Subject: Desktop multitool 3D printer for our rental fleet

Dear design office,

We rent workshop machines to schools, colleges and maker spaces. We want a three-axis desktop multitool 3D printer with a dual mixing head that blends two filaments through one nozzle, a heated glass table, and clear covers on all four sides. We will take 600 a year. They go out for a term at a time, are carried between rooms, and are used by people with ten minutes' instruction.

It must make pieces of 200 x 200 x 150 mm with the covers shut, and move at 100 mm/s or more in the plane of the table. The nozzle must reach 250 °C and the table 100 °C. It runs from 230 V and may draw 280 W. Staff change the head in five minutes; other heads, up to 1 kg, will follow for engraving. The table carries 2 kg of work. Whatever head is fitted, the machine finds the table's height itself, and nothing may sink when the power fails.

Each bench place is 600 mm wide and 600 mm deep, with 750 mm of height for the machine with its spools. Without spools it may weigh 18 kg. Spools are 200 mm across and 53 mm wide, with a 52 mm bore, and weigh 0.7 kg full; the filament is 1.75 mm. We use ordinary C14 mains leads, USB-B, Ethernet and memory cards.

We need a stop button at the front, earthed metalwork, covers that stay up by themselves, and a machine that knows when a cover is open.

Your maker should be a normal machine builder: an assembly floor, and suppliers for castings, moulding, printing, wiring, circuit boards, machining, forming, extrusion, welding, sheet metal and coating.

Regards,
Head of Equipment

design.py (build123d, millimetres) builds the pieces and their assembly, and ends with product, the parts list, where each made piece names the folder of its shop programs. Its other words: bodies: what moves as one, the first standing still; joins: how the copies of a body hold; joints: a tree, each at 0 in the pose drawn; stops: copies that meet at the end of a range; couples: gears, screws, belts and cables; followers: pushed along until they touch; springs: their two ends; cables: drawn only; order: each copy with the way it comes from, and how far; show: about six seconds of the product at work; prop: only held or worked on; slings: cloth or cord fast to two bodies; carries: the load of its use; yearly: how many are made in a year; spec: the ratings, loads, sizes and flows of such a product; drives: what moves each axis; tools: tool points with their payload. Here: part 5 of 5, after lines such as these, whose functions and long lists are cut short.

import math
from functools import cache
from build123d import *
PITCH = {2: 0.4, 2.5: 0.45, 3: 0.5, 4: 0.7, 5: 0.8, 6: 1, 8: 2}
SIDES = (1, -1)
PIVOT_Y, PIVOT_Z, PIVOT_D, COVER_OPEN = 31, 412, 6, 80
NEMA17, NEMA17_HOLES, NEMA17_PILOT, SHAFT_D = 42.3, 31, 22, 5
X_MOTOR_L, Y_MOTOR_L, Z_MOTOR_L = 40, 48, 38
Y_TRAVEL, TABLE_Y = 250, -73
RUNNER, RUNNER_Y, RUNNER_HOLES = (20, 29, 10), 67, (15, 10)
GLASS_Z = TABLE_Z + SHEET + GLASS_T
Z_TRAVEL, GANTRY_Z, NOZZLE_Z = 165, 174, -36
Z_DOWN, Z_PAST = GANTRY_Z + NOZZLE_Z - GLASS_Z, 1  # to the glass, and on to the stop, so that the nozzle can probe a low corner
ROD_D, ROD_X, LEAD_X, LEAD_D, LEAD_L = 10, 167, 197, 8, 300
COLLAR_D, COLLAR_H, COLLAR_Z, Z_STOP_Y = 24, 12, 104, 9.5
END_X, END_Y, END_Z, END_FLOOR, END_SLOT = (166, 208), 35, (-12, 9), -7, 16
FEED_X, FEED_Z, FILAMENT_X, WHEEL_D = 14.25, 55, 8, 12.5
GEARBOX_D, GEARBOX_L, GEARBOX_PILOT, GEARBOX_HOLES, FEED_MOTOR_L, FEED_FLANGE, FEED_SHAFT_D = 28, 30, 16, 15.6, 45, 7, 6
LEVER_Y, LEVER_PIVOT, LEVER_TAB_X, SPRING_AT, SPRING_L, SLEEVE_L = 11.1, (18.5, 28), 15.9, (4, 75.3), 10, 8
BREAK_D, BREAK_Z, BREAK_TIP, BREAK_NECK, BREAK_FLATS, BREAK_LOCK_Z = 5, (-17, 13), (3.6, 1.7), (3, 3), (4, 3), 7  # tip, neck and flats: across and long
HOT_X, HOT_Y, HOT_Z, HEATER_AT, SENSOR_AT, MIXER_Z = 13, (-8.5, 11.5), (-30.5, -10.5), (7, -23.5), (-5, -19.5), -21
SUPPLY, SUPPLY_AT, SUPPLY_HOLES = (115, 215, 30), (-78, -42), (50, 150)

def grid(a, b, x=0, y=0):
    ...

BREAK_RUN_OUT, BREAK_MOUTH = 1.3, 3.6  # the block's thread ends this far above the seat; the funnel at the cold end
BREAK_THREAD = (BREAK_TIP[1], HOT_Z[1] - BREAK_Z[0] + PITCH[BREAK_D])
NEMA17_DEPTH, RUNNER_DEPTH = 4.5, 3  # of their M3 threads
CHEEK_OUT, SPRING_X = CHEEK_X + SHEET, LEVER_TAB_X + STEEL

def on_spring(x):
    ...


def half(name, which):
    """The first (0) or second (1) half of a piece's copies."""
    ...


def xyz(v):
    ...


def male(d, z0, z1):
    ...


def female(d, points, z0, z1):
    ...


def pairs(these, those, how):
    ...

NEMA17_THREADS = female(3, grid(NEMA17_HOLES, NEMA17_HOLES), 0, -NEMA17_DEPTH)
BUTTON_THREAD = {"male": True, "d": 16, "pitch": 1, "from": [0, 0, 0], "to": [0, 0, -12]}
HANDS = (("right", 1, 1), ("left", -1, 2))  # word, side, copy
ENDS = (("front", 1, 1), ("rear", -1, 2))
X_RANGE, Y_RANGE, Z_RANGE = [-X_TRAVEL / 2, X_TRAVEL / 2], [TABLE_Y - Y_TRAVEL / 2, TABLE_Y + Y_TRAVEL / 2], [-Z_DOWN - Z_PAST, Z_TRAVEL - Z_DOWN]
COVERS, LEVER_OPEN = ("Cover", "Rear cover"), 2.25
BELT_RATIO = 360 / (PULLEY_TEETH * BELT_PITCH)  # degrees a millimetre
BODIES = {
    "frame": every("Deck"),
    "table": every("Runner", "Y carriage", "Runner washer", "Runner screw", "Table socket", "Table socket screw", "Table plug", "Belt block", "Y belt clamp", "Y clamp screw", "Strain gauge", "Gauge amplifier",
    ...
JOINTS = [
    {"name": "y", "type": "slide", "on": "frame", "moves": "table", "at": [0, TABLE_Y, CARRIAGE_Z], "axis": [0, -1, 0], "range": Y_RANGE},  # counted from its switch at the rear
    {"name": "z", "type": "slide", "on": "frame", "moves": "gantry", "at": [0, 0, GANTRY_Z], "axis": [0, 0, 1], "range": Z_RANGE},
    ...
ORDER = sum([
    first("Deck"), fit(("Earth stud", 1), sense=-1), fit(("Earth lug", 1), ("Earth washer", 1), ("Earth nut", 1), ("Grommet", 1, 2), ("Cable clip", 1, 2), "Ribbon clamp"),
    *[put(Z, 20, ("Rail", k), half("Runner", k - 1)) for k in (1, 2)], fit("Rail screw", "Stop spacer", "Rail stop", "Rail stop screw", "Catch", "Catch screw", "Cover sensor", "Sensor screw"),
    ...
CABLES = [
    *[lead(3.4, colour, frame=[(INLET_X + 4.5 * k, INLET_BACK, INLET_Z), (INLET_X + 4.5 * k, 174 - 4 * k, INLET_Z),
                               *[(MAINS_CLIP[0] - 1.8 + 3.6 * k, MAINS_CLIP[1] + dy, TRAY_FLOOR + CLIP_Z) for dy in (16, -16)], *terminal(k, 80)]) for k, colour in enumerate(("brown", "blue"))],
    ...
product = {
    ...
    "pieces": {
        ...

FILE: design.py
        "Side cover screw": {"bought": "ISO7380 M4x12", "finish": "stainless steel"},
        "Outer rubber": {"bought": "rubber washer 4.2 x 10 x 1.5", "finish": "black rubber", "material": "rubber EPDM", "grams": 0.1},
        "Inner rubber": {"bought": "rubber washer 4.2 x 10 x 1.5", "finish": "black rubber", "material": "rubber EPDM", "grams": 0.1},
        "Side cover nut": {"bought": "ISO4032 M4"},
        "Screen": {"bought": "3.5 inch colour touchscreen module, serial, 5 V 0.7 W", "finish": "white plastic", "material": "FR4", "grams": 48},
        "Bezel": {"folder": "bezel", "material": "aluminium 5052-H32", "finish": "#3c3c3e paint"},
        "Bezel screw": {"bought": "ISO7380 M3x10", "finish": "stainless steel"},
        "Bezel nut": {"bought": "ISO4032 M3"},
        "Cover": {"folder": "cover", "material": "PETG", "finish": "clear"},
        "Rear cover": {"folder": "cover", "material": "PETG", "finish": "clear"},
        "Right pivot block": {"folder": "right_pivot_block", "material": "ABS", "finish": "#8a8c98 plastic"},
        "Left pivot block": {"folder": "left_pivot_block", "material": "ABS", "finish": "#8a8c98 plastic"},
        "Insert": {"bought": "INSERT M3x4"},
        "Cover boss": {"folder": "cover_boss", "material": "aluminium 6061-T6"},
        "Boss screw": {"bought": "ISO10642 M3x12", "finish": "stainless steel"},
        "Cover screw": {"bought": "ISO4762 M3x8", "finish": "stainless steel"},
        "Pivot screw": {"bought": "shoulder screw ISO 7379 6 x 30, M5", "material": "alloy steel 42CrMo4", "finish": "blackened steel", "grams": 10, "threads": [male(5, -30, -39.5)]},
        "Pivot nut": {"bought": "ISO4032 M5"},
        "Hold magnet": {"bought": "MAGNET 12x8"},  # grade N52
        "Cover magnet": {"bought": "MAGNET 10x3"},
        "Catch": {"folder": "catch", "material": "stainless steel 430"},
        "Catch screw": {"bought": "ISO7380 M3x6", "finish": "stainless steel"},
        "Cover sensor": {"bought": "reed switch 23 x 14 x 6, normally open, 100 V 0.5 A", "finish": "black plastic", "material": "PA6-GF30", "grams": 3},
        "Sensor screw": {"bought": "ISO7380 M3x6", "finish": "stainless steel"},
        "Rail": {"bought": "linear guide MGN9, rail 440 with two MGN9C blocks", "material": "bearing steel 100Cr6", "finish": "steel", "grams": 167},
        "Runner": {"bought": "linear guide MGN9, rail 440 with two MGN9C blocks", "material": "bearing steel 100Cr6", "finish": "steel", "grams": 16, "threads": female(3, grid(*RUNNER_HOLES), RUNNER[2], RUNNER[2] - RUNNER_DEPTH)},
        "Rail screw": {"bought": "ISO4762 M3x8", "finish": "stainless steel"},
        "Stop spacer": {"bought": "spacer 3.2 x 5.5 x 4", "material": "brass C360", "finish": "nickel", "grams": 0.5},
        "Rail stop": {"bought": "ISO7089 M3"},
        "Rail stop screw": {"bought": "ISO4762 M3x12", "finish": "stainless steel"},
        "Y bracket": {"folder": "y_bracket", "material": "stainless steel 304"},
        "Y bracket screw": {"bought": "ISO7380 M4x10", "finish": "stainless steel"},
        "Y bracket nut": {"bought": "ISO4032 M4"},
        "Y motor": {"bought": "stepper motor NEMA 17 x 48, double shaft, tapped at both ends, 0.55 N m 1.7 A", "material": "steel DC01", "finish": "#2e2e30 paint", "grams": 290,
                    "threads": NEMA17_THREADS + female(3, grid(NEMA17_HOLES, NEMA17_HOLES), -Y_MOTOR_L, NEMA17_DEPTH - Y_MOTOR_L)},
        "Y rotor": {"bought": "stepper motor NEMA 17 x 48, double shaft, tapped at both ends, 0.55 N m 1.7 A", "material": "steel C45", "finish": "steel", "grams": 80},
        "Motor screw": {"bought": "ISO7380 M3x6", "finish": "stainless steel"},
        "Motor back screw": {"bought": "ISO7380 M3x6", "finish": "stainless steel"},
        "Pulley": {"bought": "timing pulley 2GT, 44 teeth, bore 5", "material": "aluminium 6061-T6", "finish": "aluminium", "grams": 14, "threads": [{"male": False, "d": 4, "pitch": PITCH[4], "from": [13, 0, 0], "to": [2, 0, 0]}]},
        "Pulley screw": {"bought": "ISO4026 M4x10"},
        "Encoder magnet": {"bought": "MAGNET 6x2.5"},  # magnetised across its diameter
        "Encoder board": {"folder": "encoder_board", "material": "FR4", "finish": "#1c1c1c plastic"},
        "Encoder spacer": {"bought": "spacer 3.2 x 6 x 3", "material": "brass C360", "finish": "nickel", "grams": 0.5},
        "Y encoder screw": {"bought": "ISO7380 M3x10", "finish": "stainless steel"},
        "Encoder nut": {"bought": "ISO4032 M3"},
        "Y tensioner": {"folder": "y_tensioner", "material": "aluminium 6061-T6", "finish": "aluminium"},
        "Y idler hub": {"bought": "belt idler pulley 14 x 9 on ball bearings, bore 4", "material": "bearing steel 100Cr6", "finish": "steel", "grams": 3},
        "Y idler": {"bought": "belt idler pulley 14 x 9 on ball bearings, bore 4", "material": "aluminium 6061-T6", "finish": "aluminium", "grams": 3},
        "Y idler pin": {"bought": "ISO2338 4x28"},
        "Y pin screw": {"bought": "ISO4762 M3x4", "finish": "stainless steel"},
        "Y tension screw": {"bought": "ISO4026 M3x20"},
        "Tensioner screw": {"bought": "ISO4762 M3x8", "finish": "stainless steel"},
        "Y belt": {"bought": "timing belt 2GT x 6, glass cord, open-ended, cut to 944", "material": "rubber CR", "finish": "black rubber", "grams": 8},
        "Switch": {"bought": "microswitch 20 x 10 x 6.4 with overtravel plunger, 30 V 0.1 A", "material": "PBT-GF30", "finish": "black plastic", "grams": 1.5},
        "Switch plunger": {"bought": "microswitch 20 x 10 x 6.4 with overtravel plunger, 30 V 0.1 A", "material": "acetal (POM)", "finish": "red plastic", "grams": 0.1},
        "Y switch screw": {"bought": "ISO4762 M2x10", "finish": "stainless steel"},
        "Switch screw": {"bought": "ISO4762 M2x10", "finish": "stainless steel"},
        "Y carriage": {"folder": "y_carriage", "material": "aluminium 5052-H32", "finish": "black paint"},
        "Runner washer": {"bought": "ISO7089 M3"},
        "Runner screw": {"bought": "ISO4762 M3x6", "finish": "stainless steel"},
        "Belt block": {"folder": "belt_block", "material": "aluminium 6061-T6"},
        "Y belt clamp": {"folder": "y_belt_clamp", "material": "aluminium 6061-T6"},
        "Y clamp screw": {"bought": "ISO4762 M3x12", "finish": "stainless steel"},
        "Strain gauge": {"bought": "foil strain gauge, half bridge 1 kohm, matched to aluminium, with leads", "material": "PET", "finish": "#c08a2a plastic", "grams": 0.03},
        "Gauge amplifier": {"bought": "strain gauge amplifier with self-zeroing trigger, potted, 5 V 25 mA", "material": "FR4", "finish": "black plastic", "grams": 3},
        "Table socket": {"bought": "socket with flange and grip for flat cable, 6 ways, keyed and latching, 250 V 9 A", "material": "PA6 V0", "finish": "black plastic", "grams": 6},
        "Table socket screw": {"bought": "ISO7380 M3x5", "finish": "stainless steel"},
        "Table plug": {"bought": "cable plug, 6 ways, keyed and latching, 250 V 9 A", "material": "PA6 V0", "finish": "black plastic", "grams": 4},
        "Table post": {"folder": "table_post", "material": "aluminium 6061-T6"},
        "Post screw": {"bought": "ISO7380 M3x8", "finish": "stainless steel"},
        "Table magnet": {"bought": "MAGNET 10x3"},  # grade N42SH and epoxy, both good to 150 C
        "Table foot": {"folder": "table_foot", "material": "free-cutting steel 11SMnPb30", "finish": "zinc steel"},
        "Table plate": {"folder": "table_plate", "material": "aluminium 5052-H32", "finish": "aluminium"},
        "Table screw": {"bought": "ISO10642 M3x8", "finish": "stainless steel"},
        "Heater mat": {"bought": "silicone heater mat 230 x 230, 24 V 140 W, self-adhesive, with thermistor and thermal fuse", "material": "silicone", "finish": "#b8502a rubber", "grams": 120},
        "Glass": {"bought": "borosilicate glass 250 x 254 x 4, edges ground", "material": "glass", "finish": "clear", "grams": 566},
        "Glass clip": {"bought": "spring clip for print bed glass, 7 grip", "material": "stainless spring steel 301", "finish": "stainless steel", "grams": 0.7},
        "Z motor": {"bought": "stepper motor NEMA 17 x 38 with Tr8 x 2 lead screw 300, 0.36 N m 1.2 A", "material": "steel DC01", "finish": "#2e2e30 paint", "grams": 215, "threads": NEMA17_THREADS},
        "Lead screw": {"bought": "stepper motor NEMA 17 x 38 with Tr8 x 2 lead screw 300, 0.36 N m 1.2 A", "material": "stainless steel 304", "finish": "steel", "grams": 150},
        "Z motor screw": {"bought": "ISO4762 M3x8", "finish": "stainless steel"},
        "Z rod": {"bought": "linear shaft 10 h6 x 335, hardened and ground, one end tapped M5", "material": "hardened shaft steel", "finish": "chrome", "grams": 205, "threads": female(5, [(0, 0)], 0, 12)},
        "Rod screw": {"bought": "ISO4762 M5x12", "finish": "stainless steel"},
        "Collar": {"bought": "shaft collar 10 x 24 x 12", "material": "aluminium 6061-T6", "finish": "aluminium", "grams": 12, "threads": [{"male": False, "d": 5, "pitch": PITCH[5], "from": [0, -COLLAR_D / 2, COLLAR_H / 2], "to": [0, -ROD_D / 2, COLLAR_H / 2]}]},
        "Collar screw": {"bought": "ISO4026 M5x8"},
        "End block": {"folder": "end_block", "material": "aluminium 6061-T6", "finish": "aluminium", "threads": female(3, [(ROD_X, Z_STOP_Y)], END_FLOOR, END_Z[0])},
        "Z bushing": {"bought": "linear ball bushing LMK10LUU", "material": "bearing steel 100Cr6", "finish": "steel", "grams": 78},
        "Bushing screw": {"bought": "ISO4762 M4x6", "finish": "stainless steel"},
        "Z nut": {"folder": "z_nut", "material": "acetal (POM)", "finish": "black plastic"},
        "Nut screw": {"bought": "ISO4762 M3x8", "finish": "stainless steel"},
        "Z stop screw": {"bought": "ISO4762 M3x16", "finish": "stainless steel"},
        "Z stop nut": {"bought": "ISO4032 M3"},
        "Z switch bracket": {"folder": "z_switch_bracket", "material": "stainless steel 304"},
        "Z switch screw": {"bought": "ISO7380 M3x5", "finish": "stainless steel"},
        "X rod": {"bought": "linear shaft 10 h6 x 372, hardened and ground", "material": "hardened shaft steel", "finish": "chrome", "grams": 229},
        "Rod lock": {"bought": "ISO4026 M4x4"},
        "Idler bracket": {"folder": "idler_bracket", "material": "stainless steel 304"},
        "Motor bracket": {"folder": "motor_bracket", "material": "stainless steel 304"},
        "Bracket screw": {"bought": "ISO7380 M4x8", "finish": "stainless steel"},
        "X motor plate": {"folder": "x_motor_plate", "material": "stainless steel 304"},
        "Roof screw": {"bought": "ISO7380 M3x6", "finish": "stainless steel"},
        "Clinch nut": {"bought": "CLINCH M3"},  # the hardened kind, for stainless sheet
        "X motor": {"bought": "stepper motor NEMA 17 x 40, double shaft, 0.45 N m 1.7 A", "material": "steel DC01", "finish": "#2e2e30 paint", "grams": 225, "threads": NEMA17_THREADS},
        "X rotor": {"bought": "stepper motor NEMA 17 x 40, double shaft, 0.45 N m 1.7 A", "material": "steel C45", "finish": "steel", "grams": 60},
        "Encoder standoff": {"bought": "STANDOFF M3x5"},  # the hardened kind, for stainless sheet
        "X encoder screw": {"bought": "ISO7380 M3x6", "finish": "stainless steel"},
        "Idler axle": {"folder": "idler_axle", "material": "aluminium 6061-T6"},
        "X idler hub": {"bought": "belt idler pulley 27.5 x 9 on ball bearings, bore 5", "material": "bearing steel 100Cr6", "finish": "steel", "grams": 4},
        "X idler": {"bought": "belt idler pulley 27.5 x 9 on ball bearings, bore 5", "material": "aluminium 6061-T6", "finish": "aluminium", "grams": 13},
        "Idler screw": {"bought": "ISO7380 M5x20", "finish": "stainless steel"},
        "Tension strip": {"folder": "tension_strip", "material": "stainless steel 304"},
        "X tension screw": {"bought": "ISO7380 M3x25", "finish": "stainless steel"},
        "X belt": {"bought": "timing belt 2GT x 6, glass cord, open-ended, cut to 1008", "material": "rubber CR", "finish": "black rubber", "grams": 9},
        "Drag chain": {"bought": "drag chain 18 x 12 with end links, 315 long", "material": "PA6", "finish": "black plastic", "grams": 35},
        "Chain screw": {"bought": "ISO7380 M3x5", "finish": "stainless steel"},
        "X carriage": {"folder": "x_carriage", "material": "aluminium 6061-T6", "finish": "aluminium"},
        "X bushing": {"bought": "linear ball bushing LM10LUU", "material": "bearing steel 100Cr6", "finish": "steel", "grams": 62},
        "Bushing lock": {"bought": "ISO4026 M4x6"},
        "Hook pin": {"bought": "ISO2338 4x28"},
        "X belt clamp": {"folder": "x_belt_clamp", "material": "stainless steel 304"},
        "X clamp screw": {"bought": "ISO7380 M3x6", "finish": "stainless steel"},
        "Cheek": {"folder": "cheek", "material": "aluminium 5052-H32", "finish": "aluminium"},
        "Nose": {"folder": "nose", "material": "ABS", "finish": "#8a8c98 plastic"},
        "Fan guard": {"folder": "fan_guard", "material": "ABS", "finish": "#8a8c98 plastic"},
        "Left fan guard": {"folder": "left_fan_guard", "material": "ABS", "finish": "#8a8c98 plastic"},
        "Guard screw": {"bought": "ISO4762 M3x6", "finish": "blackened steel"},
        "Head cap": {"folder": "head_cap", "material": "ABS", "finish": "#8a8c98 plastic"},
        "Cheek spacer": {"bought": "spacer 3.2 x 4.5 x 21", "material": "aluminium 6061-T6", "finish": "aluminium", "grams": 0.45},
        "Cheek screw": {"bought": "ISO4762 M3x35", "finish": "stainless steel"},
        "Cheek nut": {"bought": "ISO10511 M3"},
        "Head screw": {"bought": "ISO4762 M4x35", "finish": "stainless steel"},
        "Head nut": {"bought": "DIN466 M4"},
        "Feed body": {"folder": "feed_body", "material": "aluminium 6061-T6", "finish": "aluminium"},
        "Filament guide": {"folder": "filament_guide", "material": "brass C360"},
        "Pinch race": {"bought": "BEARING 683"},
        "Pinch roller": {"bought": "BEARING 683"},
        "Pinch shim": {"bought": "shim ring 3 x 4.2 x 1", "material": "stainless steel 304", "finish": "stainless steel", "grams": 0.05},
        "Pinch screw": {"bought": "ISO4762 M3x10", "finish": "stainless steel"},
        "Right lever": {"folder": "right_lever", "material": "stainless steel 304", "finish": "blackened steel"},
        "Left lever": {"folder": "left_lever", "material": "stainless steel 304", "finish": "blackened steel"},
        "Lever bush": {"folder": "lever_bush", "material": "brass C360"},
        "Lever screw": {"bought": "ISO4762 M3x30", "finish": "stainless steel"},
        "Lever washer": {"bought": "wide washer ISO 7093 M3, 3.2 x 9 x 0.8", "material": "stainless steel 304", "finish": "stainless steel", "grams": 0.35},
        "Lever nut": {"bought": "ISO10511 M3"},
        "Feed motor": {"bought": "stepper motor NEMA 11 x 45 with planetary gearbox 14:1, 0.095 N m 0.67 A", "material": "steel DC01", "finish": "#2e2e30 paint", "grams": 130},
        "Feed gearbox": {"bought": "stepper motor NEMA 11 x 45 with planetary gearbox 14:1, 0.095 N m 0.67 A", "material": "steel C45", "finish": "steel", "grams": 95,
                         "threads": female(3, grid(GEARBOX_HOLES, GEARBOX_HOLES), 0, -6)},
        "Feed shaft": {"bought": "stepper motor NEMA 11 x 45 with planetary gearbox 14:1, 0.095 N m 0.67 A", "material": "steel C45", "finish": "steel", "grams": 9},
        "Gearbox screw": {"bought": "ISO7380 M3x6", "finish": "stainless steel"},
        "Feed wheel": {"folder": "feed_wheel", "material": "brass C360"},
        "Wheel screw": {"bought": "ISO4026 M3x4"},
        "Lever stop nut": {"bought": "ISO4032 M3"},
        "Lever spring": {"folder": "lever_spring", "material": "spring steel"},
        "Spring sleeve": {"bought": "threaded round spacer M3 x 8, 4.8 across", "material": "brass C360", "finish": "nickel", "grams": 0.7, "threads": female(3, [(0, 0)], 0, SLEEVE_L)},
        "Spring washer": {"bought": "wide washer ISO 7093 M3, 3.2 x 9 x 0.8", "material": "stainless steel 304", "finish": "stainless steel", "grams": 0.35},
        "Spring screw": {"bought": "ISO7380 M3x25", "finish": "stainless steel"},
        "Heat break": {"folder": "heat_break", "material": "stainless steel 304", "threads": [male(BREAK_D, *BREAK_THREAD)]},
        "Break lock": {"bought": "ISO4026 M3x4"},
        "Heater block": {"folder": "heater_block", "material": "aluminium 6061-T6", "threads": female(BREAK_D, [(i * FILAMENT_X, 0) for i in SIDES], HOT_Z[1], BREAK_Z[0] + BREAK_RUN_OUT)},
        "Nozzle seat": {"folder": "nozzle_seat", "material": "copper"},
        "Nozzle": {"bought": "printer nozzle M6, 0.4 for 1.75 filament", "material": "brass C360", "finish": "brass", "grams": 2, "threads": [male(6, 5, 0)]},
        "Heater": {"bought": "heater cartridge 6 x 20, 24 V 40 W", "material": "stainless steel 304", "finish": "stainless steel", "grams": 4},
        "Heater lock": {"bought": "ISO4026 M3x4"},
        "Mixer plug": {"bought": "ISO4026 M3x4"},  # set in thread sealant for 280 C
        "Thermistor": {"bought": "thermistor 100k in an M3 stud, to 300 C", "material": "brass C360", "finish": "brass", "grams": 1, "threads": [male(3, 0, -4)]},
        "Fan": {"bought": "fan 40 x 10, 24 V 1.4 W", "material": "PBT-GF30", "finish": "black plastic", "grams": 14},
        "Fan screw": {"bought": "TAPPING 2.9x13"},
        "Duct": {"folder": "duct", "material": "PA12", "finish": "#7c8498 plastic"},
        "Duct screw": {"bought": "ISO4762 M3x8", "finish": "stainless steel"},
        "Blower": {"bought": "blower fan 50 x 15, 24 V 2 W", "material": "PBT-GF30", "finish": "black plastic", "grams": 26},
        "Blower screw": {"bought": "ISO4762 M4x25", "finish": "stainless steel"},
        "Blower nut": {"bought": "ISO4032 M4"},
        "Blower socket": {"bought": "panel socket, snap-in, 2 ways, keyed and latching, 50 V 3 A", "material": "PA6 V0", "finish": "black plastic", "grams": 0.5},
        "Blower plug": {"bought": "cable plug, 2 ways, keyed and latching, 50 V 3 A", "material": "PA6 V0", "finish": "black plastic", "grams": 0.4},
        "Tray": {"folder": "tray", "material": "aluminium 5052-H32", "finish": "aluminium"},
        "Tray screw": {"bought": "ISO4762 M4x8", "finish": "stainless steel"},
        "Supply": {"bought": "enclosed power supply 215 x 115 x 30 with terminal cover, 100-240 V to 24 V 350 W", "material": "aluminium 5052-H32", "finish": "aluminium", "grams": 760, "threads": female(4, grid(*SUPPLY_HOLES), 0, 5)},
        "Supply screw": {"bought": "ISO7380 M4x5", "finish": "stainless steel"},
        "Inlet": {"bought": "mains inlet IEC C14 with switch and fuse, snap-in, 250 V 6 A", "material": "PA6 V0", "finish": "black plastic", "grams": 24},
        "Inlet boot": {"bought": "insulating boot for a switched IEC inlet, flame-retardant", "material": "TPE", "finish": "black rubber", "grams": 10},
        "Earth stud": {"bought": "STUD M4x12"},
        "Earth lug": {"bought": "ring terminal M4 for earth wires", "material": "copper", "finish": "tin", "grams": 0.45},
        "Earth washer": {"bought": "serrated lock washer DIN 6798 A 4.3", "material": "stainless spring steel 301", "finish": "stainless steel", "grams": 0.14},
        "Earth nut": {"bought": "ISO4032 M4"},
        "Standoff": {"bought": "STANDOFF M3x14"},
        "Main board": {"folder": "main_board", "material": "FR4", "finish": "#1e6a3a plastic"},
        "Board screw": {"bought": "ISO7380 M3x6", "finish": "stainless steel"},
        "Tray fan screw": {"bought": "ISO7380 M3x16", "finish": "stainless steel"},
        "Tray fan nut": {"bought": "ISO4032 M3"},
        "Stop button": {"bought": "stop push button 16 mm, latching, normally closed, 36 V 2 A", "material": "stainless steel 304", "finish": "stainless steel", "grams": 14, "threads": [BUTTON_THREAD]},
        "Reset button": {"bought": "push button 16 mm, momentary, 36 V 2 A", "material": "stainless steel 304", "finish": "stainless steel", "grams": 14, "threads": [BUTTON_THREAD]},
        "Button nut": {"bought": "panel nut M16 x 1", "material": "brass C360", "finish": "nickel", "grams": 3, "threads": [{**BUTTON_THREAD, "male": False, "from": [0, 0, 0], "to": [0, 0, 3]}]},
        "Stop bracket": {"folder": "stop_bracket", "material": "aluminium 5052-H32", "finish": "aluminium"},
        "Stop bracket screw": {"bought": "ISO7380 M4x10", "finish": "stainless steel"},
        "Stop bracket nut": {"bought": "ISO4032 M4"},
        "Tray grommet": {"bought": "split cable grommet for a 14 hole in 1.5 plate", "material": "rubber EPDM", "finish": "black rubber", "grams": 0.6},
        "Wide grommet": {"bought": "grommet strip for 4 plate, cut to 89", "material": "rubber EPDM", "finish": "black rubber", "grams": 1.6},
        "Grommet": {"bought": "split cable grommet for a 14 hole in 4 plate", "material": "rubber EPDM", "finish": "black rubber", "grams": 0.8},
        "Cable clip": {"bought": "self-adhesive cable clip, 9 across", "material": "PA6 V0", "finish": "white plastic", "grams": 0.7},
        "Ribbon clamp": {"bought": "self-adhesive clamp for flat cable 15 wide", "material": "PA6 V0", "finish": "black plastic", "grams": 0.9},
        "Head socket": {"bought": "panel socket, 20 ways, keyed and latching, 250 V 5 A", "material": "PA6 V0", "finish": "white plastic", "grams": 6},
        "Socket screw": {"bought": "ISO7380 M3x6", "finish": "stainless steel"},
        "Cable tie": {"bought": "cable tie 2.5 x 100", "material": "PA6", "finish": "black plastic", "grams": 0.1},  # drawn tight round the harness behind the cap's wall, as its strain relief
        "Head plug": {"bought": "cable plug with side entry, 20 ways, keyed and latching, 250 V 5 A", "material": "PA6 V0", "finish": "white plastic", "grams": 6},
    },
    "bodies": BODIES,
    "joins": [
        *pairs("Spool", "Spool axle", "rests"),  # each spool rolls freely on the axle as its filament is drawn
        *[[f"Insert-{6 * k + 3 * n + m}", f"{hand} pivot block-{k + 1}", "press"] for k in (0, 1) for n, hand in enumerate(("Right", "Left")) for m in (1, 2, 3)],
        *pairs(("Hold magnet", 1, 3), "Right pivot block", "glue"), *pairs(("Hold magnet", 2, 4), "Left pivot block", "glue"), *pairs(half("Hold magnet", 1), "Top plate", "glue"),
        *pairs(("Cover magnet", 1, 2, 5), "Cover", "glue"), *pairs(("Cover magnet", 3, 4, 6), "Rear cover", "glue"),
        ["Encoder magnet-1", "Y rotor-1", "glue"], ["Encoder magnet-2", "X rotor-1", "glue"], ["Heater mat-1", "Table plate-1", "glue"],
        *pairs("Strain gauge", "Y carriage", "glue"), ["Gauge amplifier-1", "Y carriage-1", "glue"],
        *pairs("Table magnet", "Table post", "glue"), *pairs("Table foot", "Table magnet", "magnet"), *pairs("Glass clip", "Glass", "clamp"), *pairs("Glass clip", "Table plate", "clamp"),
        ["Hook pin-1", "X carriage-1", "press"], *pairs("Standoff", "Tray", "press"), ["Earth stud-1", "Deck-1", "press"], *pairs(("Earth stud", 2, 3, 4), "Tray", "press"),
        ["Inlet boot-1", "Inlet-1", "press"], *pairs(("Cable clip", 1, 2), "Deck", "glue"), ["Cable clip-3", "Tray-1", "glue"], ["Ribbon clamp-1", "Deck-1", "glue"],
        *pairs(half("Clinch nut", 0), "X motor plate", "press"), *pairs(half("Clinch nut", 1), "Motor bracket", "press"), *pairs("Encoder standoff", "Motor bracket", "press"),
        *pairs("Filament guide", "Feed body", "glue"), ["Blower socket-1", "Cheek-2", "snap"], ["Blower plug-1", "Blower socket-1", "snap"],
        ["Inlet-1", "Tray-1", "snap"], ["Head plug-1", "Head socket-1", "snap"], ["Table plug-1", "Table socket-1", "snap"],
    ],
    "joints": JOINTS,
    "stops": [
        {"joint": "y", "at": Y_RANGE[0], "between": ["Runner-1", "Rail stop-1"]}, {"joint": "y", "at": Y_RANGE[1], "between": ["Runner-2", "Rail stop-2"]},
        {"joint": "z", "at": Z_RANGE[0], "between": ["Z stop screw-1", "Collar-1"]}, {"joint": "z", "at": Z_RANGE[1], "between": ["Z bushing-1", "Collar-3"]},
        {"joint": "x", "at": X_RANGE[0], "between": ["X carriage-1", "End block-2"]}, {"joint": "x", "at": X_RANGE[1], "between": ["X carriage-1", "End block-1"]},
        *[{"joint": f"{hand} lever", "at": angle, "between": [f"{hand.title()} lever-1", f"{other}-{k}"]} for hand, _, k in HANDS for angle, other in ((0, "Lever stop nut"), (LEVER_OPEN, "Spring sleeve"))],
        *[{"joint": f"{end} cover", "at": angle, "between": [f"Right pivot block-{k}", "Top plate-1"]} for end, _, k in ENDS for angle in (0, COVER_OPEN)],
    ],
    "couples": [
        {"follows": "y rotor", "drive": "y", "ratio": BELT_RATIO, "between": ["Pulley-1", "Y belt clamp-1"], "belt": "Y belt-1"},
        {"follows": "x rotor", "drive": "x", "ratio": BELT_RATIO, "between": ["Pulley-3", "X carriage-1"], "belt": "X belt-1"},
        *[{"follows": f"{hand} y idler", "drive": "y rotor", "between": [f"Y idler-{k}", f"Pulley-{k}"], "belt": f"Y belt-{k}"} for hand, _, k in HANDS],
        *[{"follows": f"{end} x idler", "drive": "x rotor", "between": [f"X idler-{k}", f"Pulley-{k + 2}"], "belt": f"X belt-{k}"} for end, _, k in ENDS],
        *[{"follows": f"{hand} z screw", "drive": "z", "ratio": -360 / PITCH[LEAD_D], "between": [f"Lead screw-{k}", f"Z nut-{k}"]} for hand, _, k in HANDS],
    ],
    "followers": [{"joint": f"{axis} switch", "between": [f"Switch plunger-{k + 1}", cam], "toward": -1} for k, (axis, cam) in enumerate(zip("yxz", ("Runner-1", "X carriage-1", "Collar-2")))],
    "springs": [{"copy": f"Lever spring-{k}", "from": [f"{hand} lever", xyz(on_spring(SPRING_X)[k - 1].position)], "to": ["head", xyz(on_spring(SPRING_X + SPRING_L)[k - 1].position)]}
                for hand, _, k in HANDS],
    "slings": [["Drag chain-1", "frame", "gantry"]],  # a chain of hinged links
    # X and Y: holding torque over the pulley's 14 mm pitch radius, three quarters of it when running. Z: two screws of 2 mm lead at 30% efficiency. Feeds: 14:1 at 80%.
    "drives": [
        {"joint": "x", "by": ["X motor-1", "X rotor-1"], "rated": 24, "peak": 32, "speed": 120},
        {"joint": "y", "by": ["Y motor-1", "Y rotor-1"], "rated": 29, "peak": 39, "speed": 120},
        {"joint": "z", "by": ["Z motor-1", "Lead screw-1"], "rated": 400, "peak": 600, "speed": 5},
        *[{"joint": f"{hand} feed", "by": [f"Feed motor-{k}", f"Feed shaft-{k}"], "rated": 0.8, "peak": 1, "speed": 60} for hand, _, k in HANDS],
    ],
    "tools": [{"on": "Nozzle-1", "at": [0, 0, GANTRY_Z + NOZZLE_Z], "payload_kg": 1}, {"on": "Glass-1", "at": [0, TABLE_Y, GLASS_Z], "payload_kg": 2}],
    "carries": [{"on": ["Glass-1"], "newtons": 20}],
    "cables": CABLES,
    "order": ORDER,

    "show": [
        {"move": {"x": X_RANGE[0], "y": Y_RANGE[0]}, "seconds": 1},
        {"move": {"z": 0.2 - Z_DOWN, "x": -90, "y": 20}, "seconds": 1},
        {"move": {"x": 90, "right feed": 90, "left feed": 90}, "seconds": 0.8, "steady": True},
        {"move": {"y": -160, "right feed": 180, "left feed": 180}, "seconds": 0.8, "steady": True},
        {"move": {"x": -90, "right feed": 270, "left feed": 270}, "seconds": 0.8, "steady": True},
        {"move": {"y": 20, "right feed": 360, "left feed": 360}, "seconds": 0.8, "steady": True},
        {"move": {"z": 110, "x": 0, "y": 45}, "seconds": 1.2},
        {"move": {"front cover": COVER_OPEN}, "seconds": 1},
    ],
    "spec": {
        "grams": 14000 + 2 * 700,  # the machine, and two full spools
        "size": [520, None, None],
        "volts": 230, "watts": 280, "hot": {"Heater-1": 250, "Heater mat-1": 100},
    },
}
